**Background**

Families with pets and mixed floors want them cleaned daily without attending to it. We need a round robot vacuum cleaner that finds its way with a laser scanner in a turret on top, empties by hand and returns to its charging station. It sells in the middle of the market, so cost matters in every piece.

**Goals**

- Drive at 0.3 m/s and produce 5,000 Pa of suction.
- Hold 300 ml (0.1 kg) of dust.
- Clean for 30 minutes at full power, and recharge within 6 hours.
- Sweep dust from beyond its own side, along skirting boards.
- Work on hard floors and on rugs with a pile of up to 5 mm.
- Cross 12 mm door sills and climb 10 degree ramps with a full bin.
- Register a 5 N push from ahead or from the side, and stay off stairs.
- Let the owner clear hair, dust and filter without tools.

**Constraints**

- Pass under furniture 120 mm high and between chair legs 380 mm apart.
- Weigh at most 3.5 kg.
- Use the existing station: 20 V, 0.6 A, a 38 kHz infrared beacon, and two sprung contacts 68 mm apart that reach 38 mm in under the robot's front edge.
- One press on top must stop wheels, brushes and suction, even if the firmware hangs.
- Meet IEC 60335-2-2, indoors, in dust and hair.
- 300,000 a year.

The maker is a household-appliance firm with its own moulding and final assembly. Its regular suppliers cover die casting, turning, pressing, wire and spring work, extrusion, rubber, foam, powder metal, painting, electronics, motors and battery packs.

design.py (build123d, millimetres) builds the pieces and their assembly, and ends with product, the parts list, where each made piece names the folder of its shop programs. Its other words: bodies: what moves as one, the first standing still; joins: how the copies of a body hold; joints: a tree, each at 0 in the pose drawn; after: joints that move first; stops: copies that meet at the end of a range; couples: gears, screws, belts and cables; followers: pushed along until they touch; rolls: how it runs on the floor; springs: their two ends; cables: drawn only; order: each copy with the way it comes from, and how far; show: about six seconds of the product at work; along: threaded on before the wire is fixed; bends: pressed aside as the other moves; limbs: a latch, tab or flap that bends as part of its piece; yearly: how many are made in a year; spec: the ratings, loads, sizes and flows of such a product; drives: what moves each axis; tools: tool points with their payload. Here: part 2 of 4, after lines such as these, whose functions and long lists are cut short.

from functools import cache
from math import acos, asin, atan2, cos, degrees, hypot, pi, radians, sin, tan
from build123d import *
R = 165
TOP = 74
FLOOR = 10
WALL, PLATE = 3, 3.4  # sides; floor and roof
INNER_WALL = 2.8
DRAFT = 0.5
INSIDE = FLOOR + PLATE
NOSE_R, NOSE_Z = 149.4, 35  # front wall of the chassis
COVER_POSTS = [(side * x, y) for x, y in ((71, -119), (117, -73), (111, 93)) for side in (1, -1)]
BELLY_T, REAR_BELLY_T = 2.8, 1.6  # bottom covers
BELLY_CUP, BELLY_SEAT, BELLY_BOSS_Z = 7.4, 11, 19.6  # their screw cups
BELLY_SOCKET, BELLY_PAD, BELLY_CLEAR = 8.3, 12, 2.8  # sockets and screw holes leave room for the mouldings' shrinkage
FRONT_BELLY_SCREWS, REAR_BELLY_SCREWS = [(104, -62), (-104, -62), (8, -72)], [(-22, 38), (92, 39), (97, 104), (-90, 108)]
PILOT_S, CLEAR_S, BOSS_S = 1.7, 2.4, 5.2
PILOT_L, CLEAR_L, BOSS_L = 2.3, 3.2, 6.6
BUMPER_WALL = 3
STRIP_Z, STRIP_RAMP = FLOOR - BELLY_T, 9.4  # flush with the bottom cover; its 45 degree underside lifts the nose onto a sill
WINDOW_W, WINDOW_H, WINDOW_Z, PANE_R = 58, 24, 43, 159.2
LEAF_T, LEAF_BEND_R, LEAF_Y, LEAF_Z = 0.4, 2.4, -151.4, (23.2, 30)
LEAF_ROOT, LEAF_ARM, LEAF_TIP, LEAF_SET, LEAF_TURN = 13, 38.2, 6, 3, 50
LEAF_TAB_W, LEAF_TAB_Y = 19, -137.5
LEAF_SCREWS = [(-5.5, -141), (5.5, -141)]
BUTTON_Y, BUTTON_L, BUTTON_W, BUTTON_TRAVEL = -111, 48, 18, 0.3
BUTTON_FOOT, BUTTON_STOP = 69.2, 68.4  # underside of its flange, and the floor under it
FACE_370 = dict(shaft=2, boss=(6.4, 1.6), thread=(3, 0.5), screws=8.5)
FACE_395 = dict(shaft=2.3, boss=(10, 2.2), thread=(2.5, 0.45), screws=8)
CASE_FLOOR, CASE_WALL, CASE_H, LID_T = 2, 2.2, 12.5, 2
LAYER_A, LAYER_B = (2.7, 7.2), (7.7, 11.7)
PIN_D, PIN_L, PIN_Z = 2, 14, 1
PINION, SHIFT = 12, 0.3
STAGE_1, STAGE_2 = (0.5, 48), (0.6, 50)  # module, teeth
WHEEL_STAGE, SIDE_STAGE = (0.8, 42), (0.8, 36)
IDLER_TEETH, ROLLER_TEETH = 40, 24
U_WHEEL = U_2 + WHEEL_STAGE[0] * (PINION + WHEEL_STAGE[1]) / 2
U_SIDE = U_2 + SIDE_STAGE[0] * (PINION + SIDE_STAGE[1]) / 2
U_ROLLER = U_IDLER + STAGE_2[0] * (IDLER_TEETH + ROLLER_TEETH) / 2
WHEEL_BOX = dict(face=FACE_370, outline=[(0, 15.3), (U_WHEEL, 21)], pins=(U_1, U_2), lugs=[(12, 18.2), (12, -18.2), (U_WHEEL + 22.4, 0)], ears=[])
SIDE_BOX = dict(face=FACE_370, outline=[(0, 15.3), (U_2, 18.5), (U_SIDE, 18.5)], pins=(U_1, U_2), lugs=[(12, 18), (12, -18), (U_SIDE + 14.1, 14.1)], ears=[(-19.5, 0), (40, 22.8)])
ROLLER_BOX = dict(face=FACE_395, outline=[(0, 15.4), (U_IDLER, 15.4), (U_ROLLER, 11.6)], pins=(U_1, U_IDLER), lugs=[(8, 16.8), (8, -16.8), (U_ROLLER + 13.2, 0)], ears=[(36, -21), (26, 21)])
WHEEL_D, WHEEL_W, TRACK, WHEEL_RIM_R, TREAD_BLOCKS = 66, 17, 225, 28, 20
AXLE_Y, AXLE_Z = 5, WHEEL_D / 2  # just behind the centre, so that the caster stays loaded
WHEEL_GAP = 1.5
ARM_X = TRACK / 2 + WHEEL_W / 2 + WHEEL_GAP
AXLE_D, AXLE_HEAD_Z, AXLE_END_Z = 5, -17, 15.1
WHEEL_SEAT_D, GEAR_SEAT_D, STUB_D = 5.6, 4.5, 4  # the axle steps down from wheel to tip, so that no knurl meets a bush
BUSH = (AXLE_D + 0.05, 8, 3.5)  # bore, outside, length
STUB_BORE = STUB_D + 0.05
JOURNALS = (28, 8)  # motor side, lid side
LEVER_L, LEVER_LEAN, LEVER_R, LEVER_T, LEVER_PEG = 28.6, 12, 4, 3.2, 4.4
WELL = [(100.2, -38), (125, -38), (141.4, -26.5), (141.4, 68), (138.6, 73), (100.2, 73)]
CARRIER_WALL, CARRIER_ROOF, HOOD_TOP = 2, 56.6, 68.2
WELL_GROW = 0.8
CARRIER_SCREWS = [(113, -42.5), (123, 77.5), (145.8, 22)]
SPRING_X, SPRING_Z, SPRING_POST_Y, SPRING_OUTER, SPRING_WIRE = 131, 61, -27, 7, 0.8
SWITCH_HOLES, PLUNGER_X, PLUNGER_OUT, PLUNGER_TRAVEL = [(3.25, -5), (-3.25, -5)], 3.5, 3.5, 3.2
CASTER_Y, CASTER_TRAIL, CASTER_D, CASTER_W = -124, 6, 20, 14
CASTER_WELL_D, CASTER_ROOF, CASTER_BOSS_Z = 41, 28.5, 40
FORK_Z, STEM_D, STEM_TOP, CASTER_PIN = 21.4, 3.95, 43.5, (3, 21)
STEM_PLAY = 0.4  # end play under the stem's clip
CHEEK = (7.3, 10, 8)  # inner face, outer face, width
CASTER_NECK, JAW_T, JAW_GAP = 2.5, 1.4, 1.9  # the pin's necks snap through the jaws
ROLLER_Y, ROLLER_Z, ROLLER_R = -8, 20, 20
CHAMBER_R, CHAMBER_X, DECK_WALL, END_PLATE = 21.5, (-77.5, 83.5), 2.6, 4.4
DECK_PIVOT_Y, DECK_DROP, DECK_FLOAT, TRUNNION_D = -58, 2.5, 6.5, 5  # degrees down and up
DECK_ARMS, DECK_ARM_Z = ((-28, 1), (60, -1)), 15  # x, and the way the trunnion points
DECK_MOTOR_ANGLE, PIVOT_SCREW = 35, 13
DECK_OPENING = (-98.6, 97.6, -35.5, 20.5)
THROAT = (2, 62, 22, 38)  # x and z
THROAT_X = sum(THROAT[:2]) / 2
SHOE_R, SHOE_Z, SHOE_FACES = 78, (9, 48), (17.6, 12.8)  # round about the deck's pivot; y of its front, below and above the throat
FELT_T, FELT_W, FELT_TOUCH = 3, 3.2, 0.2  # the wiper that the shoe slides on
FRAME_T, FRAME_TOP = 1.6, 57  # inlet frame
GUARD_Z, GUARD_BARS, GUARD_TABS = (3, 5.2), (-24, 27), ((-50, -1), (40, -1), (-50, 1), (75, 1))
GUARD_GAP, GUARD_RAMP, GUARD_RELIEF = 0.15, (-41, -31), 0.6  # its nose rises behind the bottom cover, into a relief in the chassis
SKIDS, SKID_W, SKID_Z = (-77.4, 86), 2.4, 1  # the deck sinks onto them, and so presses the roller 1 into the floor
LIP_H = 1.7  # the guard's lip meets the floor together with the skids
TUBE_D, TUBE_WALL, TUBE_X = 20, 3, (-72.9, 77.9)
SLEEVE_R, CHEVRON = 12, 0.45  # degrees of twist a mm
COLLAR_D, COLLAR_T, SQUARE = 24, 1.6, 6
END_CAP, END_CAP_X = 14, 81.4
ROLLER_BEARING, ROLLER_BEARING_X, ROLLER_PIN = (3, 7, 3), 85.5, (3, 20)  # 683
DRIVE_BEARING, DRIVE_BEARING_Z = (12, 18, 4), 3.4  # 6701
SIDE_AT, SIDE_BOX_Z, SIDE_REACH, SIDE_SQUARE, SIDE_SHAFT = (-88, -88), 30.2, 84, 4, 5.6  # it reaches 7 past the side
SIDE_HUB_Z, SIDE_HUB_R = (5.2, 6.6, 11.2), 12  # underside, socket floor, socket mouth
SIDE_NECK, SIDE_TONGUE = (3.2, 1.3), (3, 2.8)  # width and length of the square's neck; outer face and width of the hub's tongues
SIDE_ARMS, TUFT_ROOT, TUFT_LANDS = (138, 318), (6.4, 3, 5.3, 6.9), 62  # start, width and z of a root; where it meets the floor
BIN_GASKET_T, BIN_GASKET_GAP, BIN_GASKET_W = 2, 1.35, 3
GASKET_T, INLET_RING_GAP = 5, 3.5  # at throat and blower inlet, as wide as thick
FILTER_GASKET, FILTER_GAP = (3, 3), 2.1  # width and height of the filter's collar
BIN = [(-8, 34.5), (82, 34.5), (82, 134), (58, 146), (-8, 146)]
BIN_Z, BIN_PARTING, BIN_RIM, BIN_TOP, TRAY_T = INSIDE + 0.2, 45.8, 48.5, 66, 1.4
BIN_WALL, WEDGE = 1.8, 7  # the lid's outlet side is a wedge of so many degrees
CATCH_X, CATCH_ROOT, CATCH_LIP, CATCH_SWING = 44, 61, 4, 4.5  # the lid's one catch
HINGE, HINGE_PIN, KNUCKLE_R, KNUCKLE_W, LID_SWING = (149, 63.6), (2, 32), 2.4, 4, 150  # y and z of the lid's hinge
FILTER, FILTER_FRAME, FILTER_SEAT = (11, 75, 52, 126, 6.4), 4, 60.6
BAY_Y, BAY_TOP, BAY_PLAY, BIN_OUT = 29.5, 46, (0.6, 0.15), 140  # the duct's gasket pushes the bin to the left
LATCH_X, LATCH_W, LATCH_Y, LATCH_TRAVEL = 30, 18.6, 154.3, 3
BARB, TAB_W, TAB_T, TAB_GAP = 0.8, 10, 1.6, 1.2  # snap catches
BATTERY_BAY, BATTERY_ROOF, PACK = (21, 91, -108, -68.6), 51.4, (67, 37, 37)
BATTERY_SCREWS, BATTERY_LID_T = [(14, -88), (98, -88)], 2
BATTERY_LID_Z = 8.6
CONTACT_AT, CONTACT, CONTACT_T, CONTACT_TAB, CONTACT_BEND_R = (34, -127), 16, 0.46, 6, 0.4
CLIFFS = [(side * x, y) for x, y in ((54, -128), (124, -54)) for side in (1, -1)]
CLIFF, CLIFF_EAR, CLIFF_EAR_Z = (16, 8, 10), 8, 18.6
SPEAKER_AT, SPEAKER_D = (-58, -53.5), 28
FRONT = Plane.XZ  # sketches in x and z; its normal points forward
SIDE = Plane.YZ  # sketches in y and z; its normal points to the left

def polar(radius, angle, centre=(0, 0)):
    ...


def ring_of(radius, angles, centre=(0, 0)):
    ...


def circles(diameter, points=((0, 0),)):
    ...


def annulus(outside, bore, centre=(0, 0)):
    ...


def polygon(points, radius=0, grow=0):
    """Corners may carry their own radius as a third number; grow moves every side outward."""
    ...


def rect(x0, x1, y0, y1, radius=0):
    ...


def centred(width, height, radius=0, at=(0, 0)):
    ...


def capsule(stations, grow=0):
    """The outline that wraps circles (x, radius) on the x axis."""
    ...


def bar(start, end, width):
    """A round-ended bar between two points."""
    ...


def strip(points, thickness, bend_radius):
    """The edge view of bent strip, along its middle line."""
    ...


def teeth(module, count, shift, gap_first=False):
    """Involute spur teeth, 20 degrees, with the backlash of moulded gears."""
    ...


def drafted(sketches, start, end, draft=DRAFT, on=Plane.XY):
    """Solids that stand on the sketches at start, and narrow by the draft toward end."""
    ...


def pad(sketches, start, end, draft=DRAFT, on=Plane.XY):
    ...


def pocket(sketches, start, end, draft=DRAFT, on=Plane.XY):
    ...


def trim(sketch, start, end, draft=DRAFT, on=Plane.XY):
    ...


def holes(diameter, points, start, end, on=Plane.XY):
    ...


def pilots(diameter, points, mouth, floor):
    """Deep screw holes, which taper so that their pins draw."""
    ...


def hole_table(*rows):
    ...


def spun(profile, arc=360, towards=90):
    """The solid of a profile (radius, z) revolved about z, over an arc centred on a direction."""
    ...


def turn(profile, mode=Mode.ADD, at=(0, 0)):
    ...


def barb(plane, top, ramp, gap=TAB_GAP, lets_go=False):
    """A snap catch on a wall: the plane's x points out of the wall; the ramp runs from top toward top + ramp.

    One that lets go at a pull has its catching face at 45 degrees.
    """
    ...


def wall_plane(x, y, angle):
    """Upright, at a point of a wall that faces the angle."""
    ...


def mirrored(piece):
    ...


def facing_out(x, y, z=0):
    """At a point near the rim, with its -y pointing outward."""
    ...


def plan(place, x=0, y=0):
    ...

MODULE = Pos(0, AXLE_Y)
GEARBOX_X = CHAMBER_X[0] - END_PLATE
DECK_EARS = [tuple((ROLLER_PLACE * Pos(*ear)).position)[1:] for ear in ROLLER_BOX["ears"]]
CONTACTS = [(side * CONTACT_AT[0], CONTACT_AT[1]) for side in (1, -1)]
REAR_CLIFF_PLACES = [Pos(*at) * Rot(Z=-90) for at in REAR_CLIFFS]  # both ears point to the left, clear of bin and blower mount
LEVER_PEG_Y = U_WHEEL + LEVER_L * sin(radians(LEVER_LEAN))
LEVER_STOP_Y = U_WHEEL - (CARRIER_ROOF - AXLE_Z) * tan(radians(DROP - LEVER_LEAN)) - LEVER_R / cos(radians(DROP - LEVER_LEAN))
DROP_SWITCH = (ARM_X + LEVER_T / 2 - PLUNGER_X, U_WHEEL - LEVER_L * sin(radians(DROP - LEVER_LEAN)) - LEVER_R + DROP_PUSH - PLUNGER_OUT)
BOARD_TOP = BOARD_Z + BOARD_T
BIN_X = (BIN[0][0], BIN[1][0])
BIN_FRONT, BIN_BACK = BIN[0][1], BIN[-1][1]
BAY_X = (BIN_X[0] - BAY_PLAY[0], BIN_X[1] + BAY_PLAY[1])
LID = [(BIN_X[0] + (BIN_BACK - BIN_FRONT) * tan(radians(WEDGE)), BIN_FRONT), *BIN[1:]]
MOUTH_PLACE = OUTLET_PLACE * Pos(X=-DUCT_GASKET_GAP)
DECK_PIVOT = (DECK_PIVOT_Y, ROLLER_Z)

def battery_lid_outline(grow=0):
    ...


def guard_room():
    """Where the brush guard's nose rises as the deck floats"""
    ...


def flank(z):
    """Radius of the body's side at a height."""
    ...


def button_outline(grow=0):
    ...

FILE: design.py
def make_window_frame():
    low, high = WINDOW_Z - WINDOW_H / 2, WINDOW_Z + WINDOW_H / 2
    with BuildPart() as bevel:
        add(spun([(PANE_R - 1, low + 4.2), (R, low + 0.4), (R, high - 0.4), (PANE_R - 1, high - 4.2)], 60, -90))
        trim(polygon([(-22, -156.6), (22, -156.6), (28, -161.6), (28, -R - 1), (-28, -R - 1), (-28, -161.6)]), low, high, 0)
    with BuildPart() as flange:
        add(spun([(PANE_R, low), (flank(low) - BUMPER_WALL, low), (flank(high + 2.5) - BUMPER_WALL, high + 2.5), (PANE_R, high + 2.5)], 60, -90))
        trim(centred(WINDOW_W + 6, 2 * WINDOW_H, at=(0, WINDOW_Z)), R - 12, R, DRAFT, FRONT)
    with BuildPart() as part:
        add(spun([(PANE_R, low - 1), (flank(low - 1), low - 1), (flank(high + 1), high + 1), (PANE_R, high + 1)], 60, -90))
        trim(centred(WINDOW_W, WINDOW_H, 2.8, (0, WINDOW_Z)), R - 9, R + 1, DRAFT, FRONT)
        add(flange.part)
        add(bevel.part, mode=Mode.SUBTRACT)
    return part.part


def make_window():
    low, high = WINDOW_Z - WINDOW_H / 2 + 1, WINDOW_Z + WINDOW_H / 2 - 1
    with BuildPart() as part:
        add(spun([(PANE_R - 1.5, low), (PANE_R, low), (PANE_R, high), (PANE_R - 1.5, high)], 60, -90))
        trim(centred(WINDOW_W - 2, WINDOW_H, at=(0, WINDOW_Z)), R - 12, R + 1, 0, FRONT)
    return part.part


def make_bumper_spring():
    """One leaf at the nose; both arms press the bumper forward"""
    knee = polar(LEAF_ARM, -LEAF_SET, (LEAF_ROOT, LEAF_Y))
    arm = [(LEAF_ROOT, LEAF_Y), knee, polar(LEAF_TIP, LEAF_TURN - LEAF_SET, knee)]
    level = NOSE_Z + LEAF_T / 2
    with BuildPart() as part:
        pad(strip([(-x, y) for x, y in arm[::-1]] + arm, LEAF_T, LEAF_BEND_R), *LEAF_Z, 0)
        pad(strip([(LEAF_Y, LEAF_Z[1] - 1), (LEAF_Y, level), (LEAF_TAB_Y, level)], LEAF_T, LEAF_BEND_R), -LEAF_TAB_W / 2, LEAF_TAB_W / 2, 0, SIDE)
        holes(CLEAR_S, LEAF_SCREWS, NOSE_Z - 1, NOSE_Z + 1)
    return part.part


TACT_TOP = 7


def button_half(inset):
    """Half of the pill, about the switch that it sits on."""
    with BuildSketch() as sketch:
        add(Pos(-BUTTON_L / 4, -BUTTON_Y) * button_outline(-inset))
        add(rect(-BUTTON_L / 4 + 0.3 + inset, BUTTON_L, -BUTTON_W, BUTTON_W), mode=Mode.INTERSECT)
    return sketch.sketch


def make_button():
    top, foot = TOP + 0.3 - BOARD_TOP, BUTTON_FOOT - BOARD_TOP
    with BuildPart() as part:
        pad(button_half(0), foot, top, 1)
        chamfer(part.faces().sort_by(Axis.Z)[-1].edges(), 0.4)
        pad(button_half(-1.5) & rect(-BUTTON_L / 4 + 0.3, BUTTON_L, -BUTTON_W, BUTTON_W), foot, foot + 1.2, 0)  # the flange keeps it in
        pocket(button_half(1.4), foot, top - 1.6, 1)
        pad(circles(6.2), top - 1, TACT_TOP - 2.6)  # stem
        holes(3.45, [(0, 0)], TACT_TOP - 3, TACT_TOP)
        holes(2.4, [(0, 0)], TACT_TOP, top - 1.6)
    return part.part


def make_battery_cover():
    x0, x1, y0, y1 = BATTERY_BAY
    with BuildPart() as part:
        pad(battery_lid_outline(), FLOOR + BATTERY_LID_T, BATTERY_LID_Z, 1)
        pad([rect(x - 0.6, x + 0.6, y0 + 1, y1 - 1) for x in (x0 + 8, (x0 + x1) / 2, x1 - 8)], FLOOR + 1, FLOOR + BATTERY_LID_T + 1, 0)
        holes(CLEAR_S, BATTERY_SCREWS, FLOOR, FLOOR + BATTERY_LID_T)
        holes(5, BATTERY_SCREWS, BATTERY_LID_Z, FLOOR)
    return part.part


CONTACT_LEG = CONTACT / 2 + CONTACT_BEND_R + CONTACT_T / 2


def belly(outline, screws, thickness):
    """A bottom cover with its screw cups"""
    low = FLOOR - thickness
    with BuildPart() as part:
        pad(outline, FLOOR, low, 30)
        pad(circles(BELLY_CUP, screws), FLOOR, FLOOR + BELLY_T, 0)
        pocket(circles(5, screws), low, BELLY_SEAT, 0)
        holes(BELLY_CLEAR, screws, low, FLOOR + BELLY_T)
        holes(8.6, COVER_POSTS, low, FLOOR)
    return part.part


def make_front_bottom_cover():
    """It goes on while the chassis is open, so that the leads of its pads can be plugged into the board."""
    with BuildPart() as part:
        add(belly(circles(2 * NOSE_R - 1) & rect(-R, R, -R, DECK_OPENING[2] - 1), FRONT_BELLY_SCREWS, BELLY_T))
        pocket(guard_room(), FLOOR - BELLY_T, FLOOR, 0)
        pocket([battery_lid_outline(0.4), circles(CASTER_WELL_D, [(0, CASTER_Y)]), circles(2 * SIDE_HUB_R + 2, [SIDE_AT]), circles(6, [SPEAKER_AT, *ring_of(7.8, range(0, 360, 60), SPEAKER_AT)])]
               + [facing_out(*at) * centred(CLIFF[0] - 1, CLIFF[1] - 1, 1.5) for at in CLIFFS]
               + [centred(CONTACT_TAB + 0.3, 1.3, at=(x, y + way * CONTACT_LEG)) for x, y in CONTACTS for way in (1, -1)], FLOOR - BELLY_T, FLOOR, 0)
    return part.part


def make_rear_bottom_cover():
    with BuildPart() as part:
        add(belly(circles(2 * 156) & rect(-R, R, DECK_OPENING[3] + 1, R), REAR_BELLY_SCREWS, REAR_BELLY_T))
        pocket([MODULE * rect(*sorted((side * 102.4, side * R)), 0, 59, 3) for side in (1, -1)]
               + [place * centred(CLIFF[0] - 1, CLIFF[1] - 1, 1.5) for place in REAR_CLIFF_PLACES], FLOOR - REAR_BELLY_T, FLOOR, 0)
    return part.part


def contact_strip(folded):
    """Edge view of a charging pad; its two tabs are folded over the floor once they are through."""
    leg, low, high = CONTACT_LEG, -CONTACT_T / 2, BELLY_T + CONTACT_T / 2
    saved = (2 - pi / 2) * (CONTACT_BEND_R + CONTACT_T / 2)
    tab = [(leg, low), (leg, high), (leg - 3.5, high)] if folded else [(leg, low), (leg, high + 3.5 - saved)]
    return strip([(-y, z) for y, z in tab[::-1]] + tab, CONTACT_T, CONTACT_BEND_R)


def make_charging_pad(folded=True):
    with BuildPart() as part:
        pad(centred(CONTACT, CONTACT - 1, 2), -CONTACT_T, 0, 0)
        pad(contact_strip(folded), -CONTACT_TAB / 2, CONTACT_TAB / 2, 0, SIDE)
    return part.part


# ---------------------------------------------------------------- gearboxes
# Each lies along x from its motor, which is screwed to the floor from below; the lid is on top.

LID_TOP = CASE_H + LID_T
THRUST_LOW, THRUST_HIGH = LAYER_A[0] - 0.2, LAYER_B[1] + 0.2


def motor_screws(face):
    return [(0, face["screws"]), (0, -face["screws"])]


def case_outline(box, grow=0):
    with BuildSketch() as sketch:
        add(capsule(box["outline"], grow))
        add(circles(BOSS_S + 0.4 + 2 * grow, box["lugs"]))
    return sketch.sketch


def gear_case(box):
    pins, face = [(u, 0) for u in box["pins"]], box["face"]
    with BuildPart() as part:
        pad([capsule(box["outline"]), circles(BOSS_S + 0.4, box["lugs"])], 0, CASE_H, 0.8)
        if box["ears"]:
            pad([bar((max(u, 0), 0), (u, v), 7.4) for u, v in box["ears"]], 0, CASE_FLOOR, 0)
        pocket(capsule(box["outline"], 0.1 - CASE_WALL), CASE_H, CASE_FLOOR, 0.8)
        pad(circles(5, pins), CASE_FLOOR, THRUST_LOW, 0)
        holes(face["boss"][0] + 0.1, [(0, 0)], 0, CASE_FLOOR)
        holes(face["thread"][0] + 0.2, motor_screws(face), 0, CASE_FLOOR)
        holes(PIN_D - 0.02, pins, PIN_Z, THRUST_LOW)
        pilots(PILOT_S, box["lugs"], CASE_H, CASE_FLOOR)
    return part.part


def gear_lid(box):
    pins = [(u, 0) for u in box["pins"]]
    with BuildPart() as part:
        pad(case_outline(box, -0.1), CASE_H, LID_TOP, 0)
        pad(capsule(box["outline"], 0.02 - CASE_WALL) - capsule(box["outline"], -CASE_WALL - 1.2), CASE_H, THRUST_HIGH + 0.1, 0)  # spigot
        pad(circles(5, pins), THRUST_HIGH, PIN_Z + PIN_L + 1.1, 0)
        holes(PIN_D + 0.1, pins, THRUST_HIGH, PIN_Z + PIN_L + 0.1)
        holes(CLEAR_S, box["lugs"], CASE_H, LID_TOP)
    return part.part


def dish(gear_root, hub, face, depth):
    """Cores a gear out between hub and rim, from one face."""
    pocket(annulus(2 * gear_root - 3.2, hub), face, face + depth, 0)


def root_of(stage):
    return stage[0] * (stage[1] / 2 - 1.25 - SHIFT)


def pinion_for(face):
    """Pressed on the motor's knurled shaft."""
    with BuildPart() as part:
        pad(teeth(STAGE_1[0], PINION, SHIFT), LAYER_A[0] - 0.3, LAYER_A[1] - 0.3, 0)
        holes(face["shaft"] - 0.08, [(0, 0)], 0, LAYER_A[1])
    return part.part


def make_motor_pinion():
    return pinion_for(FACE_370)


def make_roller_pinion():
    return pinion_for(FACE_395)


def make_first_cluster():
    face = LAYER_A[1] - 1
    with BuildPart() as part:
        pad(teeth(*STAGE_1, -SHIFT, True), LAYER_A[0], face, 0)
        dish(root_of(STAGE_1), 6, LAYER_A[0], 1.7)
        pad(teeth(STAGE_2[0], PINION, SHIFT), face, LAYER_B[1], 0)
        holes(PIN_D + 0.1, [(0, 0)], 0, CASE_H)
    return part.part


def make_second_cluster():
    with BuildPart() as part:
        pad(teeth(*STAGE_2, -SHIFT, True), *LAYER_B, 0)
        dish(root_of(STAGE_2), 6.4, LAYER_B[1], -2)
        pad(teeth(WHEEL_STAGE[0], PINION, SHIFT), LAYER_A[0], LAYER_B[0], 0)
        holes(PIN_D + 0.1, [(0, 0)], 0, CASE_H)
    return part.part


def make_wheel_gear():
    with BuildPart() as part:
        pad(teeth(*WHEEL_STAGE, -SHIFT, True), *LAYER_A, 0)
        dish(root_of(WHEEL_STAGE), 9.6, LAYER_A[0], 2.3)
        pad(circles(9.6), LAYER_A[1], LAYER_B[1])
        for face in (LAYER_A[0], LAYER_B[1]):
            pocket(circles(GEAR_SEAT_D - 0.05), face, LAYER_A[1])
    return part.part


def make_side_gear():
    """Gear, shaft and square drive of the side brush in one."""
    shoulder, end = SIDE_BOX_Z - SIDE_HUB_Z[2], SIDE_BOX_Z - SIDE_HUB_Z[1]
    with BuildPart() as part:
        pad(teeth(*SIDE_STAGE, -SHIFT, True), *LAYER_A, 0)
        dish(root_of(SIDE_STAGE), 9, LAYER_A[0], 2.3)
        pad(circles(SIDE_SHAFT), LAYER_A[0], 0, 0)
        pad(circles(SIDE_SHAFT + 1.6), LAYER_A[1], CASE_H - 0.2, 1)
        pad(circles(SIDE_SHAFT + 0.04), CASE_H - 0.2, shoulder)
        pad(centred(SIDE_SQUARE, SIDE_SQUARE, 0.6), shoulder, end, 0)
        pocket([rect(*sorted((way * SIDE_NECK[0] / 2, way * SIDE_SQUARE)), -SIDE_SQUARE, SIDE_SQUARE) for way in (1, -1)], shoulder, shoulder + SIDE_NECK[1], 0)  # the hub snaps in here
        pocket(circles(2.8), 0, end - 8)
    return part.part


def make_idler_gear():
    with BuildPart() as part:
        pad(teeth(STAGE_2[0], IDLER_TEETH, -SHIFT, True), *LAYER_B, 0)
        dish(root_of((STAGE_2[0], IDLER_TEETH)), 5.6, LAYER_B[1], -2)
        pad(circles(5), LAYER_B[0], LAYER_A[0])
        holes(PIN_D + 0.1, [(0, 0)], 0, CASE_H)
    return part.part


SOCKET_D, SOCKET_END, SQUARE_DEPTH, SOCKET_FLARE = DRIVE_BEARING[0], -4, 8, (6, 13)  # the flare's depth and angle


def make_roller_gear():
    """Its hub is the socket for the roller's square end: two flats drive over their whole depth, and the other two flare so that the roller tilts out."""
    depth, angle = SOCKET_FLARE
    bore, upright = SQUARE + 0.38, Rot(Z=-DECK_MOTOR_ANGLE)
    mouth, shoulder = bore + 2 * depth * tan(radians(angle)), DRIVE_BEARING_Z + DRIVE_BEARING[2]
    with BuildPart() as part:
        pad(teeth(STAGE_2[0], ROLLER_TEETH, SHIFT), *LAYER_B, 0)
        pad(circles(SOCKET_D + 0.8), LAYER_B[0], shoulder, 8)
        pad(circles(SOCKET_D + 0.1), shoulder, SOCKET_END, 0.7)
        pad(circles(STUB_BORE - 0.15), LAYER_B[1], LID_TOP + 0.2, 0)
        loft([Pos(Z=SOCKET_END) * upright * centred(bore + 0.12, mouth, 1), Pos(Z=SOCKET_END + depth) * upright * centred(bore, bore, 0.5)], ruled=True, mode=Mode.SUBTRACT)
        pocket(upright * centred(bore, bore, 0.5), SOCKET_END + depth, LAYER_B[0] + 1.6)
        pad(circles(2.4), LAYER_B[0] + 1.6, SOCKET_END + SQUARE_DEPTH + 0.5, 2)  # takes the roller's end thrust
    return part.part


# ---------------------------------------------------------------- wheel modules

def wheel_arm(up):
    """The gear case that is also the swing arm; up is the side of its spring lever.

    It pivots behind the wheel, so traction works against the spring: a long, soft spring still loads the wheel with 8 N at full drop.
    """
    peg = (-LEVER_L * sin(radians(LEVER_LEAN)), up * LEVER_L * cos(radians(LEVER_LEAN)))
    shoulder = WELL[0][0] + CARRIER_WALL + 0.3 - ARM_X
    with BuildPart() as lever:
        pad(bar((0, 0), peg, 2 * LEVER_R), 0, LEVER_T, 0)
        holes(28, [(0, 0)], 0, LEVER_T)
        pad(circles(LEVER_PEG, [peg]), LEVER_T, CASE_H - 0.3)
        pocket(circles(1.8, [peg]), 0, CASE_H - 2, 1)
    with BuildPart() as part:
        add(gear_case(WHEEL_BOX))
        add(lever.part)
        # sleeve round the motor, ending in the inner journal
        turn([(12.4, 0), (15.2, 0), (15, shoulder), (JOURNALS[0] / 2, shoulder), (JOURNALS[0] / 2, shoulder - 2.4), (12.7, shoulder - 2.4)])
        # seat of the bush, and the dust rim that runs inside the wheel
        pad(circles(BUSH[1] + 4, [(U_WHEEL, 0)]), THRUST_LOW - BUSH[2], THRUST_LOW, 0)
        pad(annulus(22, 19.2, (U_WHEEL, 0)), 0, -3, 0)
        holes(BUSH[1] - 0.08, [(U_WHEEL, 0)], -2, CASE_H)
    return part.part


def make_left_wheel_arm():
    return wheel_arm(-1)


def make_right_wheel_arm():
    return wheel_arm(1)


def stub_seat(u):
    """Blind, so that it keeps its bush in and the dust out."""
    pad(circles(BUSH[1] + 4, [(u, 0)]), THRUST_HIGH, THRUST_HIGH + BUSH[2] + 0.9, 0)
    holes(BUSH[1] - 0.08, [(u, 0)], 0, THRUST_HIGH + BUSH[2])


def make_wheel_arm_lid():
    shoulder = WELL[2][0] - CARRIER_WALL - 0.3 - ARM_X
    with BuildPart() as part:
        add(gear_lid(WHEEL_BOX))
        pad(circles(11), LID_TOP, shoulder, 0)
        pad(circles(JOURNALS[1]), shoulder, shoulder + 2.4, 0)
        pocket(circles(4.6), CASE_H, shoulder + 0.8)
        stub_seat(U_WHEEL)
    return part.part


def sintered_bush(bore):
    _, outside, length = BUSH
    with BuildPart() as part:
        end = [(bore / 2, 0), (outside / 2 - 0.5, 0), (outside / 2 - 0.15, 0.25), (outside / 2, 0.25)]
        turn(end + [(r, length - z) for r, z in end[::-1]])
    return part.part


def make_axle_bush():
    return sintered_bush(BUSH[0])


def make_stub_bush():
    return sintered_bush(STUB_BORE)


AXLE_STEPS = [(WHEEL_SEAT_D, -WHEEL_GAP - 0.6), (AXLE_D, THRUST_LOW - 0.1), (GEAR_SEAT_D, LAYER_B[1] - 0.4), (STUB_D, AXLE_END_Z - 0.5)]  # diameter, and where it ends
AXLE_PROFILE = [
    (0, AXLE_HEAD_Z - 1.6), (3.6, AXLE_HEAD_Z - 1.6), (4, AXLE_HEAD_Z - 1.2), (4, AXLE_HEAD_Z), (WHEEL_SEAT_D / 2, AXLE_HEAD_Z),
    *(point for (d, z), (next_d, _) in zip(AXLE_STEPS, AXLE_STEPS[1:]) for point in ((d / 2, z), (next_d / 2, z + 0.3))),
    (STUB_D / 2, AXLE_STEPS[-1][1]), (STUB_D / 2 - 0.4, AXLE_END_Z), (0, AXLE_END_Z),
]


def make_wheel_axle():
    """Knurled under the wheel and under the gear."""
    with BuildPart() as part:
        turn(AXLE_PROFILE)
    return part.part


WHEEL_MID, WHEEL_BORE = -WHEEL_GAP - WHEEL_W / 2, WHEEL_SEAT_D - 0.03
WHEEL_RIM = [(WHEEL_RIM_R - 0.1, -WHEEL_GAP - WHEEL_W), (WHEEL_RIM_R, WHEEL_MID), (WHEEL_RIM_R - 0.1, -WHEEL_GAP)]
WHEEL_DISC = [(0, -WHEEL_GAP - WHEEL_W), *WHEEL_RIM, (0, -WHEEL_GAP)]


def make_wheel():
    near, far, r = -WHEEL_GAP, -WHEEL_GAP - WHEEL_W, WHEEL_RIM_R
    with BuildPart() as part:
        turn([*WHEEL_RIM, (r - 1.9, near), (r - 2, WHEEL_MID + 1), (5.1, WHEEL_MID + 1), (5, near), (0, near),
              (0, AXLE_HEAD_Z), (5, AXLE_HEAD_Z), (5.1, WHEEL_MID - 1), (r - 2.1, WHEEL_MID - 1), (r - 1.9, far)])
        pad([Rot(Z=angle) * rect(4.5, r - 1, -0.7, 0.7) for angle in range(0, 360, 45)], WHEEL_MID, AXLE_HEAD_Z + 0.5, 1)
        holes(WHEEL_BORE, [(0, 0)], AXLE_HEAD_Z, near)
    return part.part


def make_tyre():
    """Two staggered rows of blocks, moulded onto the wheel, so that it runs at its drawn diameter."""
    r, pitch = WHEEL_D / 2, 360 / TREAD_BLOCKS
    with BuildSketch() as tread:
        Circle(r)
        with PolarLocations(r, TREAD_BLOCKS, pitch / 2):
            Rectangle(4, 3.6, mode=Mode.SUBTRACT)
    with BuildPart() as part:
        pad(tread.sketch, WHEEL_MID, WHEEL_MID + WHEEL_W / 2)
        pad(Rot(Z=pitch / 2) * tread.sketch, WHEEL_MID, WHEEL_MID - WHEEL_W / 2)
        turn(WHEEL_DISC, Mode.SUBTRACT)
    return part.part


HOOK_WINDOW = (SPRING_X - 1, SPRING_X + 1, SPRING_POST_Y - 4, SPRING_POST_Y - LEVER_PEG / 2)


@cache
def make_left_wheel_carrier():
    """Closes the well from above: journal caps, wheel hood, both stops, spring post and switch pegs."""
    inner, outer = WELL[0][0], WELL[2][0]
    ceiling, hood_x = CARRIER_ROOF - CARRIER_WALL, ARM_X + 1.9
    with BuildPart() as part:
        pad(polygon(WELL, 4, WELL_GROW), AXLE_Z, CARRIER_ROOF)
        pad(rect(inner - WELL_GROW, hood_x, -30 - WELL_GROW, 30, 4), AXLE_Z, HOOD_TOP)
        pad([bar((x, y), (min(x, outer - 2), max(min(y, 70), -35)), 7.4) for x, y in CARRIER_SCREWS], AXLE_Z, AXLE_Z + WALL, 0)
        pocket(polygon(WELL, 2, -CARRIER_WALL), AXLE_Z, ceiling)
        pocket(rect(inner + CARRIER_WALL, hood_x - CARRIER_WALL, -28, 28, 2), AXLE_Z, HOOD_TOP - CARRIER_WALL)
        pad(rect(hood_x + 0.4, hood_x + 6, -3, 3), ceiling, AXLE_Z + WHEEL_BOX["outline"][1][1], 0)
        pad(centred(3, LEVER_PEG, 0.8, (SPRING_X, SPRING_POST_Y)), ceiling + 1, SPRING_Z + 3.5)
        pad(rect(*HOOK_WINDOW[:3], SPRING_POST_Y), SPRING_Z + 1.5, SPRING_Z + 3.5, 0)
        pad(circles(2.1, [plan(Pos(*DROP_SWITCH), *hole) for hole in SWITCH_HOLES]), ceiling + 1, CARRIER_ROOF + 5, 0)
        pocket(rect(ARM_X - 0.7, ARM_X + CASE_H + 0.8, LEVER_STOP_Y, LEVER_PEG_Y + LEVER_R + 1.5, 0.5), ceiling, CARRIER_ROOF, 0)
        pocket(rect(inner + 3.2, hood_x - 3, -16, 16, 1), HOOD_TOP - CARRIER_WALL, HOOD_TOP, 0)
        holes(JOURNALS[0] + 0.3, [(U_WHEEL, AXLE_Z)], inner - 1, ARM_X - 5, SIDE)
        holes(JOURNALS[1] + 0.3, [(U_WHEEL, AXLE_Z)], ARM_X, outer + 1, SIDE)
        holes(CLEAR_L, CARRIER_SCREWS, AXLE_Z, AXLE_Z + WALL)
        pocket(rect(*HOOK_WINDOW), ceiling, CARRIER_ROOF, 0)
    return part.part


def make_right_wheel_carrier():
    return mirrored(make_left_wheel_carrier())


SPRING_FROM, SPRING_TO = SPRING_POST_Y + LEVER_PEG / 2, LEVER_PEG_Y - LEVER_PEG / 2


def coil(outside, wire, length):
    with BuildPart() as part:
        pad(annulus(outside, outside - 2 * wire), 0, length, 0)
    return part.part


def make_wheel_spring():
    """Tension spring, drawn between the carrier's post and the lever's peg; its hooks reach round them. It pulls 19 N here and 13.5 N at full drop."""
    return coil(SPRING_OUTER, SPRING_WIRE, round(SPRING_TO - SPRING_FROM, 1))


# ---------------------------------------------------------------- caster

def keyhole():
    """Sprung jaws that open downward, with a lead-in."""
    axle, jaw = CASTER_D / 2, JAW_GAP / 2
    with BuildSketch() as sketch:
        add(circles(CASTER_NECK - 0.04, [(CASTER_TRAIL, axle)]))
        add(centred(1.1, 9, 0.5, (CASTER_TRAIL, axle + 4.5)))
        add(Pos(CASTER_TRAIL, axle) * polygon([(-jaw, 0), (-jaw, -1.4), (-jaw - 0.9, -3.6), (jaw + 0.9, -3.6), (jaw, -1.4), (jaw, 0)]))
    return sketch.sketch


def make_caster_fork():
    """Roller and pin pull out by hand, to be cleared of hair."""
    inner, outer, width = CHEEK
    with BuildPart() as part:
        pad(circles(CASTER_WELL_D - 3), FORK_Z, FORK_Z + 2, 0)
        pad(circles(8.4), FORK_Z + 2, CASTER_ROOF)
        for face, end in ((outer, CASTER_D / 2 + 3), (inner + JAW_T, CASTER_D / 2 - 3.2)):
            pad([rect(*sorted((way * inner, way * face)), CASTER_TRAIL - width / 2, CASTER_TRAIL + width / 2, 0.5) for way in (1, -1)], FORK_Z, end)
        holes(STEM_D - 0.08, [(0, 0)], FORK_Z, CASTER_ROOF)
        pocket(keyhole(), -outer - 1, outer + 1, 0, SIDE)
    return part.part


CASTER_NECKS = [sorted((way * CHEEK[0], way * (CHEEK[0] + JAW_T))) for way in (1, -1)]
CASTER_PIN_PROFILE = [(r, way * z) for way in (-1, 1) for r, z in ((0, CASTER_PIN[1] / 2), (CASTER_PIN[0] / 2 - 0.3, CASTER_PIN[1] / 2), (CASTER_PIN[0] / 2, CASTER_PIN[1] / 2 - 0.3))[::-way]]


def make_caster_pin():
    with BuildPart() as part:
        turn(CASTER_PIN_PROFILE)
        for neck in CASTER_NECKS:
            pocket(annulus(CASTER_PIN[0] + 1, CASTER_NECK), *neck, 0)
    return part.part


def make_caster_roller():
    r, w, bore = CASTER_D / 2, CASTER_W / 2, CASTER_PIN[0] / 2 + 0.08
    with BuildPart() as part:
        with BuildSketch(Plane.XZ):
            with BuildLine():
                ThreePointArc((r - 1.2, -w), (r, 0), (r - 1.2, w))
                Polyline((r - 1.2, w), (r - 3, w), (r - 3.1, 1), (3.5, 1), (3.4, w), (bore, w), (bore, -w), (3.4, -w), (3.5, -1), (r - 3.1, -1), (r - 3, -w), (r - 1.2, -w))
            make_face()
        revolve(axis=Axis.Z)
    return part.part


STEM_PROFILE = [(0, FORK_Z - 1.2), (2.9, FORK_Z - 1.2), (3.2, FORK_Z - 0.9), (3.2, FORK_Z), (STEM_D / 2, FORK_Z), (STEM_D / 2, STEM_TOP - 0.5), (STEM_D / 2 - 0.4, STEM_TOP), (0, STEM_TOP)]
STEM_GROOVE = (3.2, CASTER_BOSS_Z + STEM_PLAY, CASTER_BOSS_Z + STEM_PLAY + 0.65)  # for a DIN 6799 clip


def make_caster_stem():
    with BuildPart() as part:
        turn(STEM_PROFILE)
        pocket(annulus(STEM_D + 1, STEM_GROOVE[0]), *STEM_GROOVE[1:], 0)
    return part.part


# ---------------------------------------------------------------- brush deck

def tunnel(radius, spread):
    """Round over the roller, nearly upright below it."""
    low = GUARD_Z[1] - (spread > 0)
    with BuildSketch() as sketch:
        with BuildLine():
            ThreePointArc(*ring_of(radius, (0, 90, 180), (ROLLER_Y, ROLLER_Z)))
            Polyline((ROLLER_Y - radius, ROLLER_Z), (ROLLER_Y - radius - spread, low), (ROLLER_Y + radius + spread, low), (ROLLER_Y + radius, ROLLER_Z))
        make_face()
    return sketch.sketch


def arch(width, top=None):
    """A notch that is open below, round at the roller's axis or flat at top."""
    half, low = width / 2, GUARD_Z[1] - 1
    if top:
        return polygon([(ROLLER_Y - half - 0.1, low), (ROLLER_Y + half + 0.1, low), (ROLLER_Y + half - 0.1, top), (ROLLER_Y - half + 0.1, top)])
    return tunnel(half, 0.2)


def guard_tab_plane(x, way):
    return wall_plane(x, ROLLER_Y + way * (CHAMBER_R + DECK_WALL), way * 90)


POCKET_X = CHAMBER_X[1] + 12.4


def about_pivot(radius):
    return Pos(*DECK_PIVOT) * circles(2 * radius)

def shoe():
    """The throat's end: it slides on the inlet frame's wiper as the deck floats, and is tall enough to keep that covered."""
    x0, x1 = THROAT[0] - FELT_W - 2, THROAT[1] + FELT_W + 2
    with BuildPart() as part:
        for end, front in zip(SHOE_Z, SHOE_FACES):
            pad(rect(x0, x1, front, BAY_Y), ROLLER_Z, end)
        pad(rect(THROAT[0] - 2.1, THROAT[1] + 2.1, ROLLER_Y, BAY_Y), ROLLER_Z, THROAT[3] + 2)
        trim(about_pivot(SHOE_R), x0 - 1, x1 + 1, 0, SIDE)
    return part.part


def make_brush_deck():
    outer, low = CHAMBER_R + DECK_WALL, GUARD_Z[1]
    (upper_y, upper_z), (front_y, front_z) = DECK_EARS
    with BuildPart() as room:
        pad(tunnel(CHAMBER_R, 0.15), CHAMBER_X[0] - 1, CHAMBER_X[1] + 1, 0, SIDE)
        trim(rect(*CHAMBER_X, -60, 60), low - 1, 50)
    with BuildPart() as part:
        pad(tunnel(outer, -0.15), GEARBOX_X, CHAMBER_X[1] + 3, 0, SIDE)
        # the end plate carries the gearbox
        pad(polygon([(front_y - 3.6, ROLLER_Z), (front_y - 3.4, front_z - 3.2, 2), (ROLLER_Y, front_z - 3.2), (ROLLER_Y + 14, ROLLER_Z + 16), (upper_y + 3, upper_z + 3.6, 3), (front_y + 6, upper_z - 2, 8)]), GEARBOX_X, CHAMBER_X[0] + 0.2, 0, SIDE)
        for end in (low, 50):
            pocket(rect(CHAMBER_X[1] + DECK_WALL - 0.3 * (end > low), 120, -60, 60), end, ROLLER_Z, 0.5)
        # pocket for the roller's end cap, throat, and the two arms with their trunnions
        for end in (low, ROLLER_Z + END_CAP / 2 + 2):
            pad(rect(CHAMBER_X[1] - 1, POCKET_X, ROLLER_Y - END_CAP / 2 - 2.4, ROLLER_Y + END_CAP / 2 + 2.4, 1.5), ROLLER_Z, end)
        add(shoe())
        for x, way in DECK_ARMS:
            for end in (DECK_ARM_Z, ROLLER_Z + 5):
                pad(rect(x - 1.6, x + 1.6, DECK_PIVOT_Y - 4, ROLLER_Y - CHAMBER_R + 1), ROLLER_Z, end)
            pad(circles(TRUNNION_D, [DECK_PIVOT]), x, x + way * 7, 0, SIDE)
        add([barb(guard_tab_plane(x, way), ROLLER_Z, -2.5, GUARD_GAP, lets_go=True) for x, way in GUARD_TABS])
        add(room.part, mode=Mode.SUBTRACT)
        pocket(rect(*THROAT, 2), -DECK_PIVOT_Y - SHOE_R, -ROLLER_Y, DRAFT, FRONT)
        with BuildPart(mode=Mode.SUBTRACT):
            pad(arch(END_CAP + 0.4, ROLLER_Z + END_CAP / 2 + 0.1), CHAMBER_X[1] - 2, POCKET_X, 0, SIDE)
            trim(rect(0, POCKET_X - 1.9, -60, 60), low - 1, 50)
        pocket(arch(SOCKET_D + 1.4), GEARBOX_X - 1, CHAMBER_X[0] + 1, 0, SIDE)
        holes(PILOT_S, DECK_EARS, GEARBOX_X, CHAMBER_X[0] + 0.2, SIDE)
    return part.part


def make_pivot_cap():
    """Lies on the saddle; x runs from the arm toward the screw."""
    with BuildPart() as part:
        pad(rect(2, PIVOT_SCREW + 4, -5, 5, 1.5), 0, INNER_WALL, 0)
        pad(rect(2, 9, -4.6, 4.6, 1), INNER_WALL, TRUNNION_D / 2 + 2, 0)
        holes(TRUNNION_D + 0.3, [(0, 0)], 0, 7.3, SIDE)
        holes(CLEAR_L, [(PIVOT_SCREW, 0)], 0, 3)
    return part.part


def tab_window(plane, root, catch, start=-1, end=4):
    way = 1 if catch > root else -1
    across = Plane(plane.origin, x_dir=-plane.z_dir, z_dir=plane.x_dir)
    return drafted(rect(-TAB_W / 2 + 1.9, TAB_W / 2 - 1.9, *sorted((catch, catch - way * 3.4))), start, end, 0, across)[0]


def snap_tab(plane, root, catch, gap=TAB_GAP):
    """A tab that stands on root beside a wall, with a window over the barb at catch."""
    way = 1 if catch > root else -1
    tip, taper = catch + way * 2.6, 0.012 * abs(catch - root)
    with BuildPart() as part:
        pad(polygon([(gap, root), (gap + TAB_T, root), (gap + TAB_T - taper, tip), (gap + taper + 0.3, tip), (gap + taper, catch + way * 1.6)]), -TAB_W / 2, TAB_W / 2, 0, plane)
        add(drafted(centred(12, TAB_W, at=(gap, 0)), root, tip, DRAFT, Plane(plane.origin, x_dir=plane.x_dir)), mode=Mode.INTERSECT)
        add(tab_window(plane, root, catch), mode=Mode.SUBTRACT)
    return part.part


GUARD_MOUTH, GUARD_CATCH = (-74, 80, ROLLER_Y - 15.5, ROLLER_Y + 15.5), ROLLER_Z + BARB - 0.1
GUARD_NOSE = [(GUARD_RAMP[1], GUARD_Z[0]), (GUARD_RAMP[0], STRIP_Z), (GUARD_RAMP[0], STRIP_Z + 0.6), (GUARD_RAMP[0] + 2.6, STRIP_Z + 0.6), (GUARD_RAMP[1] - 3.4, GUARD_Z[1] + 1), (GUARD_RAMP[1] - 3, GUARD_Z[1]), (GUARD_RAMP[1], GUARD_Z[1])]


def make_brush_guard():
    """A finger in its mouth pulls it off."""
    low, high = GUARD_Z
    half = CHAMBER_R + DECK_WALL + TAB_T + 0.4
    with BuildPart() as part:
        pad(rect(GEARBOX_X, POCKET_X, ROLLER_Y - half, ROLLER_Y + half, 3), high, low, 35)
        pad(polygon(GUARD_NOSE), GEARBOX_X, POCKET_X, 0, SIDE)
        for x in SKIDS:
            pad(polygon([(ROLLER_Y - 16, low), (ROLLER_Y - 3, SKID_Z, 12), (ROLLER_Y + 3, SKID_Z, 12), (ROLLER_Y + 16, low)]), x - SKID_W / 2, x + SKID_W / 2, 0, SIDE)
        pocket(rect(*GUARD_MOUTH, 3), low, high, 0)
        pad([rect(x - 0.9, x + 0.9, GUARD_MOUTH[2] - 1, GUARD_MOUTH[3] + 1) for x in GUARD_BARS], low, high, 0)
        # posts that close the notches under the socket and the end cap
        pad(centred(2.4, SOCKET_D, at=(GEARBOX_X + END_PLATE / 2, ROLLER_Y)), high, ROLLER_Z - SOCKET_D / 2 - 0.7)
        pad([centred(2, END_CAP - 1, at=(CHAMBER_X[1] + x, ROLLER_Y)) for x in (1.6, 8)], high, ROLLER_Z - END_CAP / 2 - 0.05)
        add([snap_tab(guard_tab_plane(x, way), high, GUARD_CATCH, GUARD_GAP) for x, way in GUARD_TABS])
    return part.part


LIP_SECTION = [(0, 0), (6, 0), (6, -1), (1.6, -1), (1.1, -LIP_H), (-0.2, -LIP_H), (0, -1)]
LIP_L = GUARD_MOUTH[1] - GUARD_MOUTH[0]


def make_guard_lip():
    """Rubber lip behind the mouth."""
    with BuildPart() as part:
        pad(polygon(LIP_SECTION), 0, LIP_L, 0, SIDE)
    return part.part


def make_roller_tube():
    with BuildPart() as part:
        pad(annulus(TUBE_D, TUBE_D - 2 * TUBE_WALL), *TUBE_X, 0)
    return part.part


def twist(x):
    """How far a blade is turned at x; its apex lies before the throat."""
    return CHEVRON * (abs(x - THROAT_X) - (THROAT_X - TUBE_X[0]) / 2)


def chevron(section):
    """A section twisted one way to the apex and back again, so that dirt runs to the throat."""
    face = (Pos(Z=THROAT_X) * Rot(Z=twist(THROAT_X)) * section).face()
    right, left = (Solid.extrude_linear_with_rotation(face, (0, 0, THROAT_X), (0, 0, length), CHEVRON * length) for length in (THROAT_X - TUBE_X[0], TUBE_X[1] - THROAT_X))
    return [left, right.mirror(Plane.XY.offset(THROAT_X))]


def make_roller_sleeve():
    """Rubber sleeve with two blades, slit for the guard's bars."""
    with BuildPart() as blades:
        for angle in (0, 180):
            add(chevron(Rot(Z=angle) * polygon([(SLEEVE_R - 0.8, -1), (ROLLER_R, -0.5), (ROLLER_R, 0.5), (SLEEVE_R - 0.8, 1)])))
        for x in GUARD_BARS:
            pocket(annulus(2 * ROLLER_R + 2, 28.4), x - 1.8, x + 1.8, 0)
    with BuildPart() as part:
        pad(annulus(2 * SLEEVE_R, TUBE_D - 0.5), *TUBE_X, 0)
        add(blades.part)
    return part.part


def make_bristle_row():
    """A strip of nylon tufts that follows the blades."""
    with BuildSketch() as foot:
        add(annulus(2 * SLEEVE_R + 3, 2 * SLEEVE_R))
        add(rect(0, 20, -2.4, 2.4), mode=Mode.INTERSECT)
    stations = [THROAT_X + 3.2 + 6.4 * k for k in range(-16, 7)]
    with BuildPart() as part:
        add(chevron(foot.sketch))
        add([Solid.make_cone(1, 1.5, ROLLER_R - SLEEVE_R - 0.8, Plane((*polar(SLEEVE_R + 0.7, angle), z), z_dir=(*polar(1, angle), 0)))
             for z in stations if min(abs(z - x) for x in GUARD_BARS) > 2.6 for angle in [twist(z)]])
    return part.part


def roller_plug(face, way):
    """Collar and spigot of a roller end; way points out of the tube."""
    bore = TUBE_D - 2 * TUBE_WALL
    pad(circles(COLLAR_D), face, face + way * COLLAR_T, 0)
    pad(circles(bore - 0.06), face, face - way * 10, 0.7)
    pocket(circles(bore - 3.4), face - way * 10, face, 0.7)


SQUARE_END, ROLLER_TILT = GEARBOX_X - SOCKET_END - SQUARE_DEPTH, 12


def make_roller_drive_end():
    with BuildPart() as part:
        roller_plug(TUBE_X[0], -1)
        pad(centred(SQUARE + 0.25, SQUARE + 0.25, 0.7), TUBE_X[0] - COLLAR_T, SQUARE_END)
        pocket(circles(3), TUBE_X[0], SQUARE_END + 1.6)
    return part.part


def make_roller_idle_end():
    with BuildPart() as part:
        roller_plug(TUBE_X[1], 1)
        pad(circles(6.6), TUBE_X[1], TUBE_X[1] - 9)
        holes(ROLLER_PIN[0] - 0.04, [(0, 0)], TUBE_X[1] - 9, TUBE_X[1] + COLLAR_T)
    return part.part


def make_roller_end_cap():
    """Holds the bearing; its rim overlaps the roller's collar and keeps hair out."""
    back, end = END_CAP_X + 1.6, POCKET_X - 2.4
    with BuildPart() as part:
        pad(circles(COLLAR_D + 4), END_CAP_X, back, 0)
        pad(annulus(COLLAR_D + 4, COLLAR_D + 1.2), END_CAP_X, END_CAP_X - 3, 0)
        pad(centred(END_CAP, END_CAP, 2.5), back, end)
        pocket(centred(END_CAP - 3.4, END_CAP - 3.4, 2), end, ROLLER_BEARING_X + ROLLER_BEARING[2])
        holes(ROLLER_BEARING[1] - 0.04, [(0, 0)], ROLLER_BEARING_X, end)
        holes(5.4, [(0, 0)], END_CAP_X, end)
        pocket(circles(2.6, ring_of(6.2, range(45, 360, 90))), end, back)
    return part.part


def make_roller_gear_case():
    axis, shoulder = [(U_ROLLER, 0)], DRIVE_BEARING_Z + DRIVE_BEARING[2]
    with BuildPart() as part:
        add(gear_case(ROLLER_BOX))
        # seat and shoulder of the sealed bearing; the floor closes round the hub and keeps hair from it
        pad(circles(DRIVE_BEARING[1] + 3.4, axis), CASE_FLOOR, shoulder, 0)
        hole_table((DRIVE_BEARING[1] - 0.05, axis, DRIVE_BEARING_Z, shoulder), (DRIVE_BEARING[1] - 2, axis, CASE_FLOOR, shoulder), (SOCKET_D + 0.6, axis, 0, CASE_FLOOR))
        holes(CLEAR_S, ROLLER_BOX["ears"], 0, CASE_FLOOR)
    return part.part


def make_roller_gear_lid():
    with BuildPart() as part:
        add(gear_lid(ROLLER_BOX))
        stub_seat(U_ROLLER)
    return part.part


def around_throat(out, radius):
    x0, x1, z0, z1 = THROAT
    return rect(x0 - out, x1 + out, z0 - out, z1 + out, radius)


SNOUT_R = SHOE_R + FELT_T - FELT_TOUCH


def wiper_arc(out):
    """Angles about the deck's pivot of the edges that lie so far below and above the throat."""
    return [degrees(asin((z - ROLLER_Z) / SNOUT_R)) for z in (THROAT[2] - out, THROAT[3] + out)]


def wiper_sheet(out, radius):
    low, high = wiper_arc(out)
    with BuildPart() as part:
        revolve(rect(THROAT[0] - out, THROAT[1] + out, SNOUT_R - FELT_T, SNOUT_R), Axis.X, high - low)
        fillet(part.edges().sort_by(SortBy.LENGTH)[:4], radius)
    return Pos(0, *DECK_PIVOT) * Rot(X=low) * part.part


def make_throat_wiper():
    """A felt frame on the snout; it seals on the deck's shoe, and leaves the deck free to float."""
    with BuildPart() as part:
        add(wiper_sheet(FELT_W, 3))
        add(wiper_sheet(0, 2), mode=Mode.SUBTRACT)
    return part.part


def make_inlet_frame():
    """Drops into the front of the bin bay; its snout faces the deck's shoe, and its back carries the gasket that the bin meets."""
    x0, x1 = BAY_X[0] + 0.5, BAY_X[1] - 0.5
    with BuildPart() as part:
        pad(rect(x0, x1, INSIDE, FRAME_TOP, 1), -BAY_Y, -BAY_Y - FRAME_T, 0, FRONT)
        pad([rect(*span, BAY_TOP - 4, BAY_TOP) for span in ((x0, x0 + 2.2), (x1 - 8, x1))], -BAY_Y, 0.25 - BAY_Y, 0, FRONT)  # they make up for the wall's draft
        pad(rect(x0 + 2, x1 - 2, FRAME_TOP - 1.8, FRAME_TOP), -BAY_Y, 8 - BAY_Y, 1, FRONT)
        pad(around_throat(FELT_W + 0.1, 3), -BAY_Y, -SHOE_FACES[1], DRAFT, FRONT)
        pocket(about_pivot(SNOUT_R), x0, x1, 0, SIDE)
        pocket(around_throat(0.15, 2), -SHOE_FACES[1], -BAY_Y - FRAME_T, DRAFT, FRONT)
        pocket(centred(TAB_W + 3, 3.4, 1, (CATCH_X, BIN_PARTING - 0.8)), -BAY_Y, -BAY_Y - FRAME_T, 0, FRONT)  # for the lip of the lid's catch
    return part.part


def make_throat_gasket():
    with BuildPart() as part:
        pad(around_throat(GASKET_T, 3) - around_throat(0, 2), 0, GASKET_T, 0)
    return part.part


# ---------------------------------------------------------------- side brush

def make_side_gear_case():
    with BuildPart() as part:
        add(gear_case(SIDE_BOX))
        pad(circles(SIDE_SHAFT + 3.6, [(U_SIDE, 0)]), CASE_FLOOR, THRUST_LOW, 0)
        holes(SIDE_SHAFT + 0.2, [(U_SIDE, 0)], 0, CASE_H)
        holes(CLEAR_L, SIDE_BOX["ears"], 0, CASE_FLOOR)
    return part.part


def make_side_gear_lid():
    with BuildPart() as part:
        add(gear_lid(SIDE_BOX))
        pad(circles(SIDE_SHAFT + 4.4, [(U_SIDE, 0)]), LID_TOP, SIDE_BOX_Z - SIDE_HUB_Z[2] - 0.3)
        pocket(circles(SIDE_SHAFT + 0.25, [(U_SIDE, 0)]), CASE_H, SIDE_BOX_Z)
    return part.part


def make_side_brush_hub():
    """A shallow cone that slides over a sill; its rim lies inside the bottom cover. Two sprung tongues hold it on the shaft's neck, and let go at a pull."""
    (low, seat, top), rim = SIDE_HUB_Z, STRIP_Z + 1.8
    start, width, _, level = TUFT_ROOT
    wall, (back, tongue) = (SIDE_SQUARE + 0.15) / 2, SIDE_TONGUE
    catch = [(wall + 0.3, top - 1.35), (wall, top - 1.35), (wall - 0.375, top - 0.975), (wall - 0.375, top - 0.775), (wall, top - 0.2), (wall + 0.3, top - 0.2)]
    with BuildPart() as part:
        turn([(0, low), (8, low), (SIDE_HUB_R, STRIP_Z), (SIDE_HUB_R, rim), (4.4, rim), (4.3, top), (0, top)])
        pocket([Rot(Z=angle) * (annulus(2 * SIDE_HUB_R - 4.4, 9.6) & rect(-SIDE_HUB_R, SIDE_HUB_R, width, SIDE_HUB_R)) for angle in SIDE_ARMS], rim, STRIP_Z + 0.2, 0)
        pocket([Rot(Z=angle) * rect(start, SIDE_HUB_R + 1, -width / 2, width / 2) for angle in SIDE_ARMS], low, level, 0)
        pocket(centred(SIDE_SQUARE + 0.15, SIDE_SQUARE + 0.15, 0.5), top, seat, 0)
        pocket([Rot(Z=angle) * (rect(wall - 0.2, 5.2, -2.4, 2.4) - rect(0, back, -tongue / 2, tongue / 2)) for angle in (0, 180)], top, seat, 0)  # frees the tongues
        pad([polygon([(way * x, z) for x, z in catch]) for way in (1, -1)], 0.2 - tongue / 2, tongue / 2 - 0.2, 0, FRONT)
    return part.part


def make_side_brush_tuft():
    """Set steeper than it is drawn: the floor bends its last quarter flat."""
    start, width, low, high = TUFT_ROOT
    end, split = SIDE_HUB_R + 2, SIDE_REACH / 2
    with BuildPart() as fan:
        pad(polygon([(end - 1, low + 0.2), (TUFT_LANDS, 0), (SIDE_REACH, 0), (SIDE_REACH, 0.6), (TUFT_LANDS, 0.7), (end - 1, high - 0.2)]), -8, 8, 0, FRONT)
        add(drafted(polygon([(end - 1, -1.4), *[point for k in range(5) for point in ((SIDE_REACH, 2.6 * k - 5.7), (SIDE_REACH, 2.6 * k - 4.7), (split, 1.2 * k - 1.8))][:-1], (end - 1, 1.4)]), 0, high, 0), mode=Mode.INTERSECT)
    with BuildPart() as part:
        pad(rect(start, end, -width / 2, width / 2), low, high, 0)
        add(fan.part)
    return part.part


# ---------------------------------------------------------------- bin

def bin_outline(inset=0):
    return polygon(BIN, max(3.4 - inset, 0.8), -inset)


def lid_outline(inset=0):
    return polygon(LID, max(3.4 - inset, 0.8), -inset)


CATCH_PLANE, MOUTH_PLANE = wall_plane(CATCH_X, BIN_FRONT, -90), Plane(MOUTH_PLACE * SIDE.location)


def make_bin():
    """Holds 335 ml."""
    x0, x1, z0, z1 = THROAT
    with BuildPart() as part:
        pad(bin_outline(), BIN_PARTING, BIN_Z)
        pad(bin_outline(), BIN_PARTING, BIN_RIM)
        add(barb(CATCH_PLANE, BIN_PARTING, 2.3))
        pocket(bin_outline(BIN_WALL), BIN_RIM, BIN_Z + BIN_WALL)
        pocket(rect(x0 + 1, x1 - 1, z0 + 1, z1 - 1, 2), -BIN_FRONT + 1, -BIN_FRONT - 4, 0, FRONT)
    return part.part


FLAP = (THROAT[1] - THROAT[0] + 4, 24, 0.5)
FLAP_TOP = THROAT[3] + 5
FLAP_PLACE = Pos(THROAT_X, BIN_FRONT + BIN_WALL + (BIN_RIM - FLAP_TOP) * tan(radians(DRAFT)), FLAP_TOP) * Rot(X=DRAFT - 90)


def make_inlet_flap():
    """Bonded along its top edge; suction lifts it, and it keeps the dust in when the bin is out."""
    with BuildPart() as part:
        pad(rect(-FLAP[0] / 2, FLAP[0] / 2, 0, FLAP[1], 2), 0, FLAP[2], 0)
    return part.part


TRAY_Z = BIN_RIM + BIN_GASKET_GAP
LID_Z = TRAY_Z + TRAY_T
FILTER_Z = FILTER_SEAT - FILTER[4]


def filter_outline(inset=0):
    x0, x1, y0, y1, _ = FILTER
    return rect(x0 + inset, x1 - inset, y0 + inset, y1 - inset, max(1 - inset, 1))


def make_filter_tray():
    """Welded under the lid. The filter is pushed into its pocket from below, and suction draws it against the grid."""
    x0, x1, y0, y1, _ = FILTER
    spigot, mouth = BIN_GASKET_W + 0.1, -FILTER_GAP - 0.25
    across, along = ((length - 2 * FILTER_FRAME + 1.6) / 4 for length in (x1 - x0, y1 - y0))
    with BuildPart() as part:
        pad(bin_outline(), TRAY_Z, LID_Z, 0)
        pad(bin_outline(spigot) - bin_outline(spigot + 1.3), TRAY_Z, TRAY_Z - 3, 0)
        pad(lid_outline(BIN_WALL + 0.1) - lid_outline(BIN_WALL + 1.3), LID_Z, LID_Z + 1.5, 0)
        pad(filter_outline(mouth - TRAY_T), LID_Z, FILTER_SEAT + TRAY_T, 2)
        pocket(filter_outline(mouth), TRAY_Z, FILTER_SEAT, 2)
        pocket([centred(across - 1.6, along - 1.6, 1, ((x0 + x1) / 2 + across * (i - 1.5), (y0 + y1) / 2 + along * (j - 1.5))) for i in range(4) for j in range(4)], FILTER_SEAT, FILTER_SEAT + TRAY_T, 0)
    return part.part


def make_bin_gasket():
    """Under the filter tray, against the rim of the bin."""
    with BuildPart() as part:
        pad(bin_outline() - bin_outline(BIN_GASKET_W), 0, BIN_GASKET_T, 0)
    return part.part


def make_filter_gasket():
    """A collar round the filter; it seals in the tray's pocket and holds the filter there."""
    width, height = FILTER_GASKET
    with BuildPart() as part:
        pad(filter_outline(-width) - filter_outline(), 0, height, 0)
    return part.part


def make_filter():
    x0, x1, y0, y1, height = FILTER
    first, pitch = y0 + FILTER_FRAME - 0.5, (y1 - y0 - 2 * FILTER_FRAME + 1) / 24
    pleats = [(first + k * pitch, FILTER_Z + (height - 1 if k % 2 else 0.3)) for k in range(25)]
    with BuildPart() as part:
        pad(filter_outline() - filter_outline(FILTER_FRAME), FILTER_Z, FILTER_SEAT, 0)
        pad(centred(16, 1.2, at=((x0 + x1) / 2, y0 + FILTER_FRAME - 1)), FILTER_Z, FILTER_Z - 9, 0)
        pad(polygon(pleats + [(y, z + 0.7) for y, z in pleats[::-1]]), x0 + 1, x1 - 1, 0, SIDE)
    return part.part


LATCH_GUIDE = LATCH_W / 2 + 0.25
KNUCKLES = [sorted(LATCH_X + way * (LATCH_GUIDE + 2.15 + reach) for reach in (0, KNUCKLE_W)) for way in (1, -1)]


def lid_bevel(inset):
    """Along the lid's back edge; it lies flat on the fascia when the lid is wide open."""
    return drafted(Pos(*HINGE) * Rot(Z=LID_SWING) * rect(-20, 30, -20, KNUCKLE_R + inset), BIN_X[0] - 1, BIN_X[1] + 1, 0, SIDE)


def lid_room():
    with BuildPart() as part:
        pad(lid_outline(BIN_WALL), LID_Z, BIN_TOP - BIN_WALL)
        add(lid_bevel(BIN_WALL), mode=Mode.SUBTRACT)
    return part.part
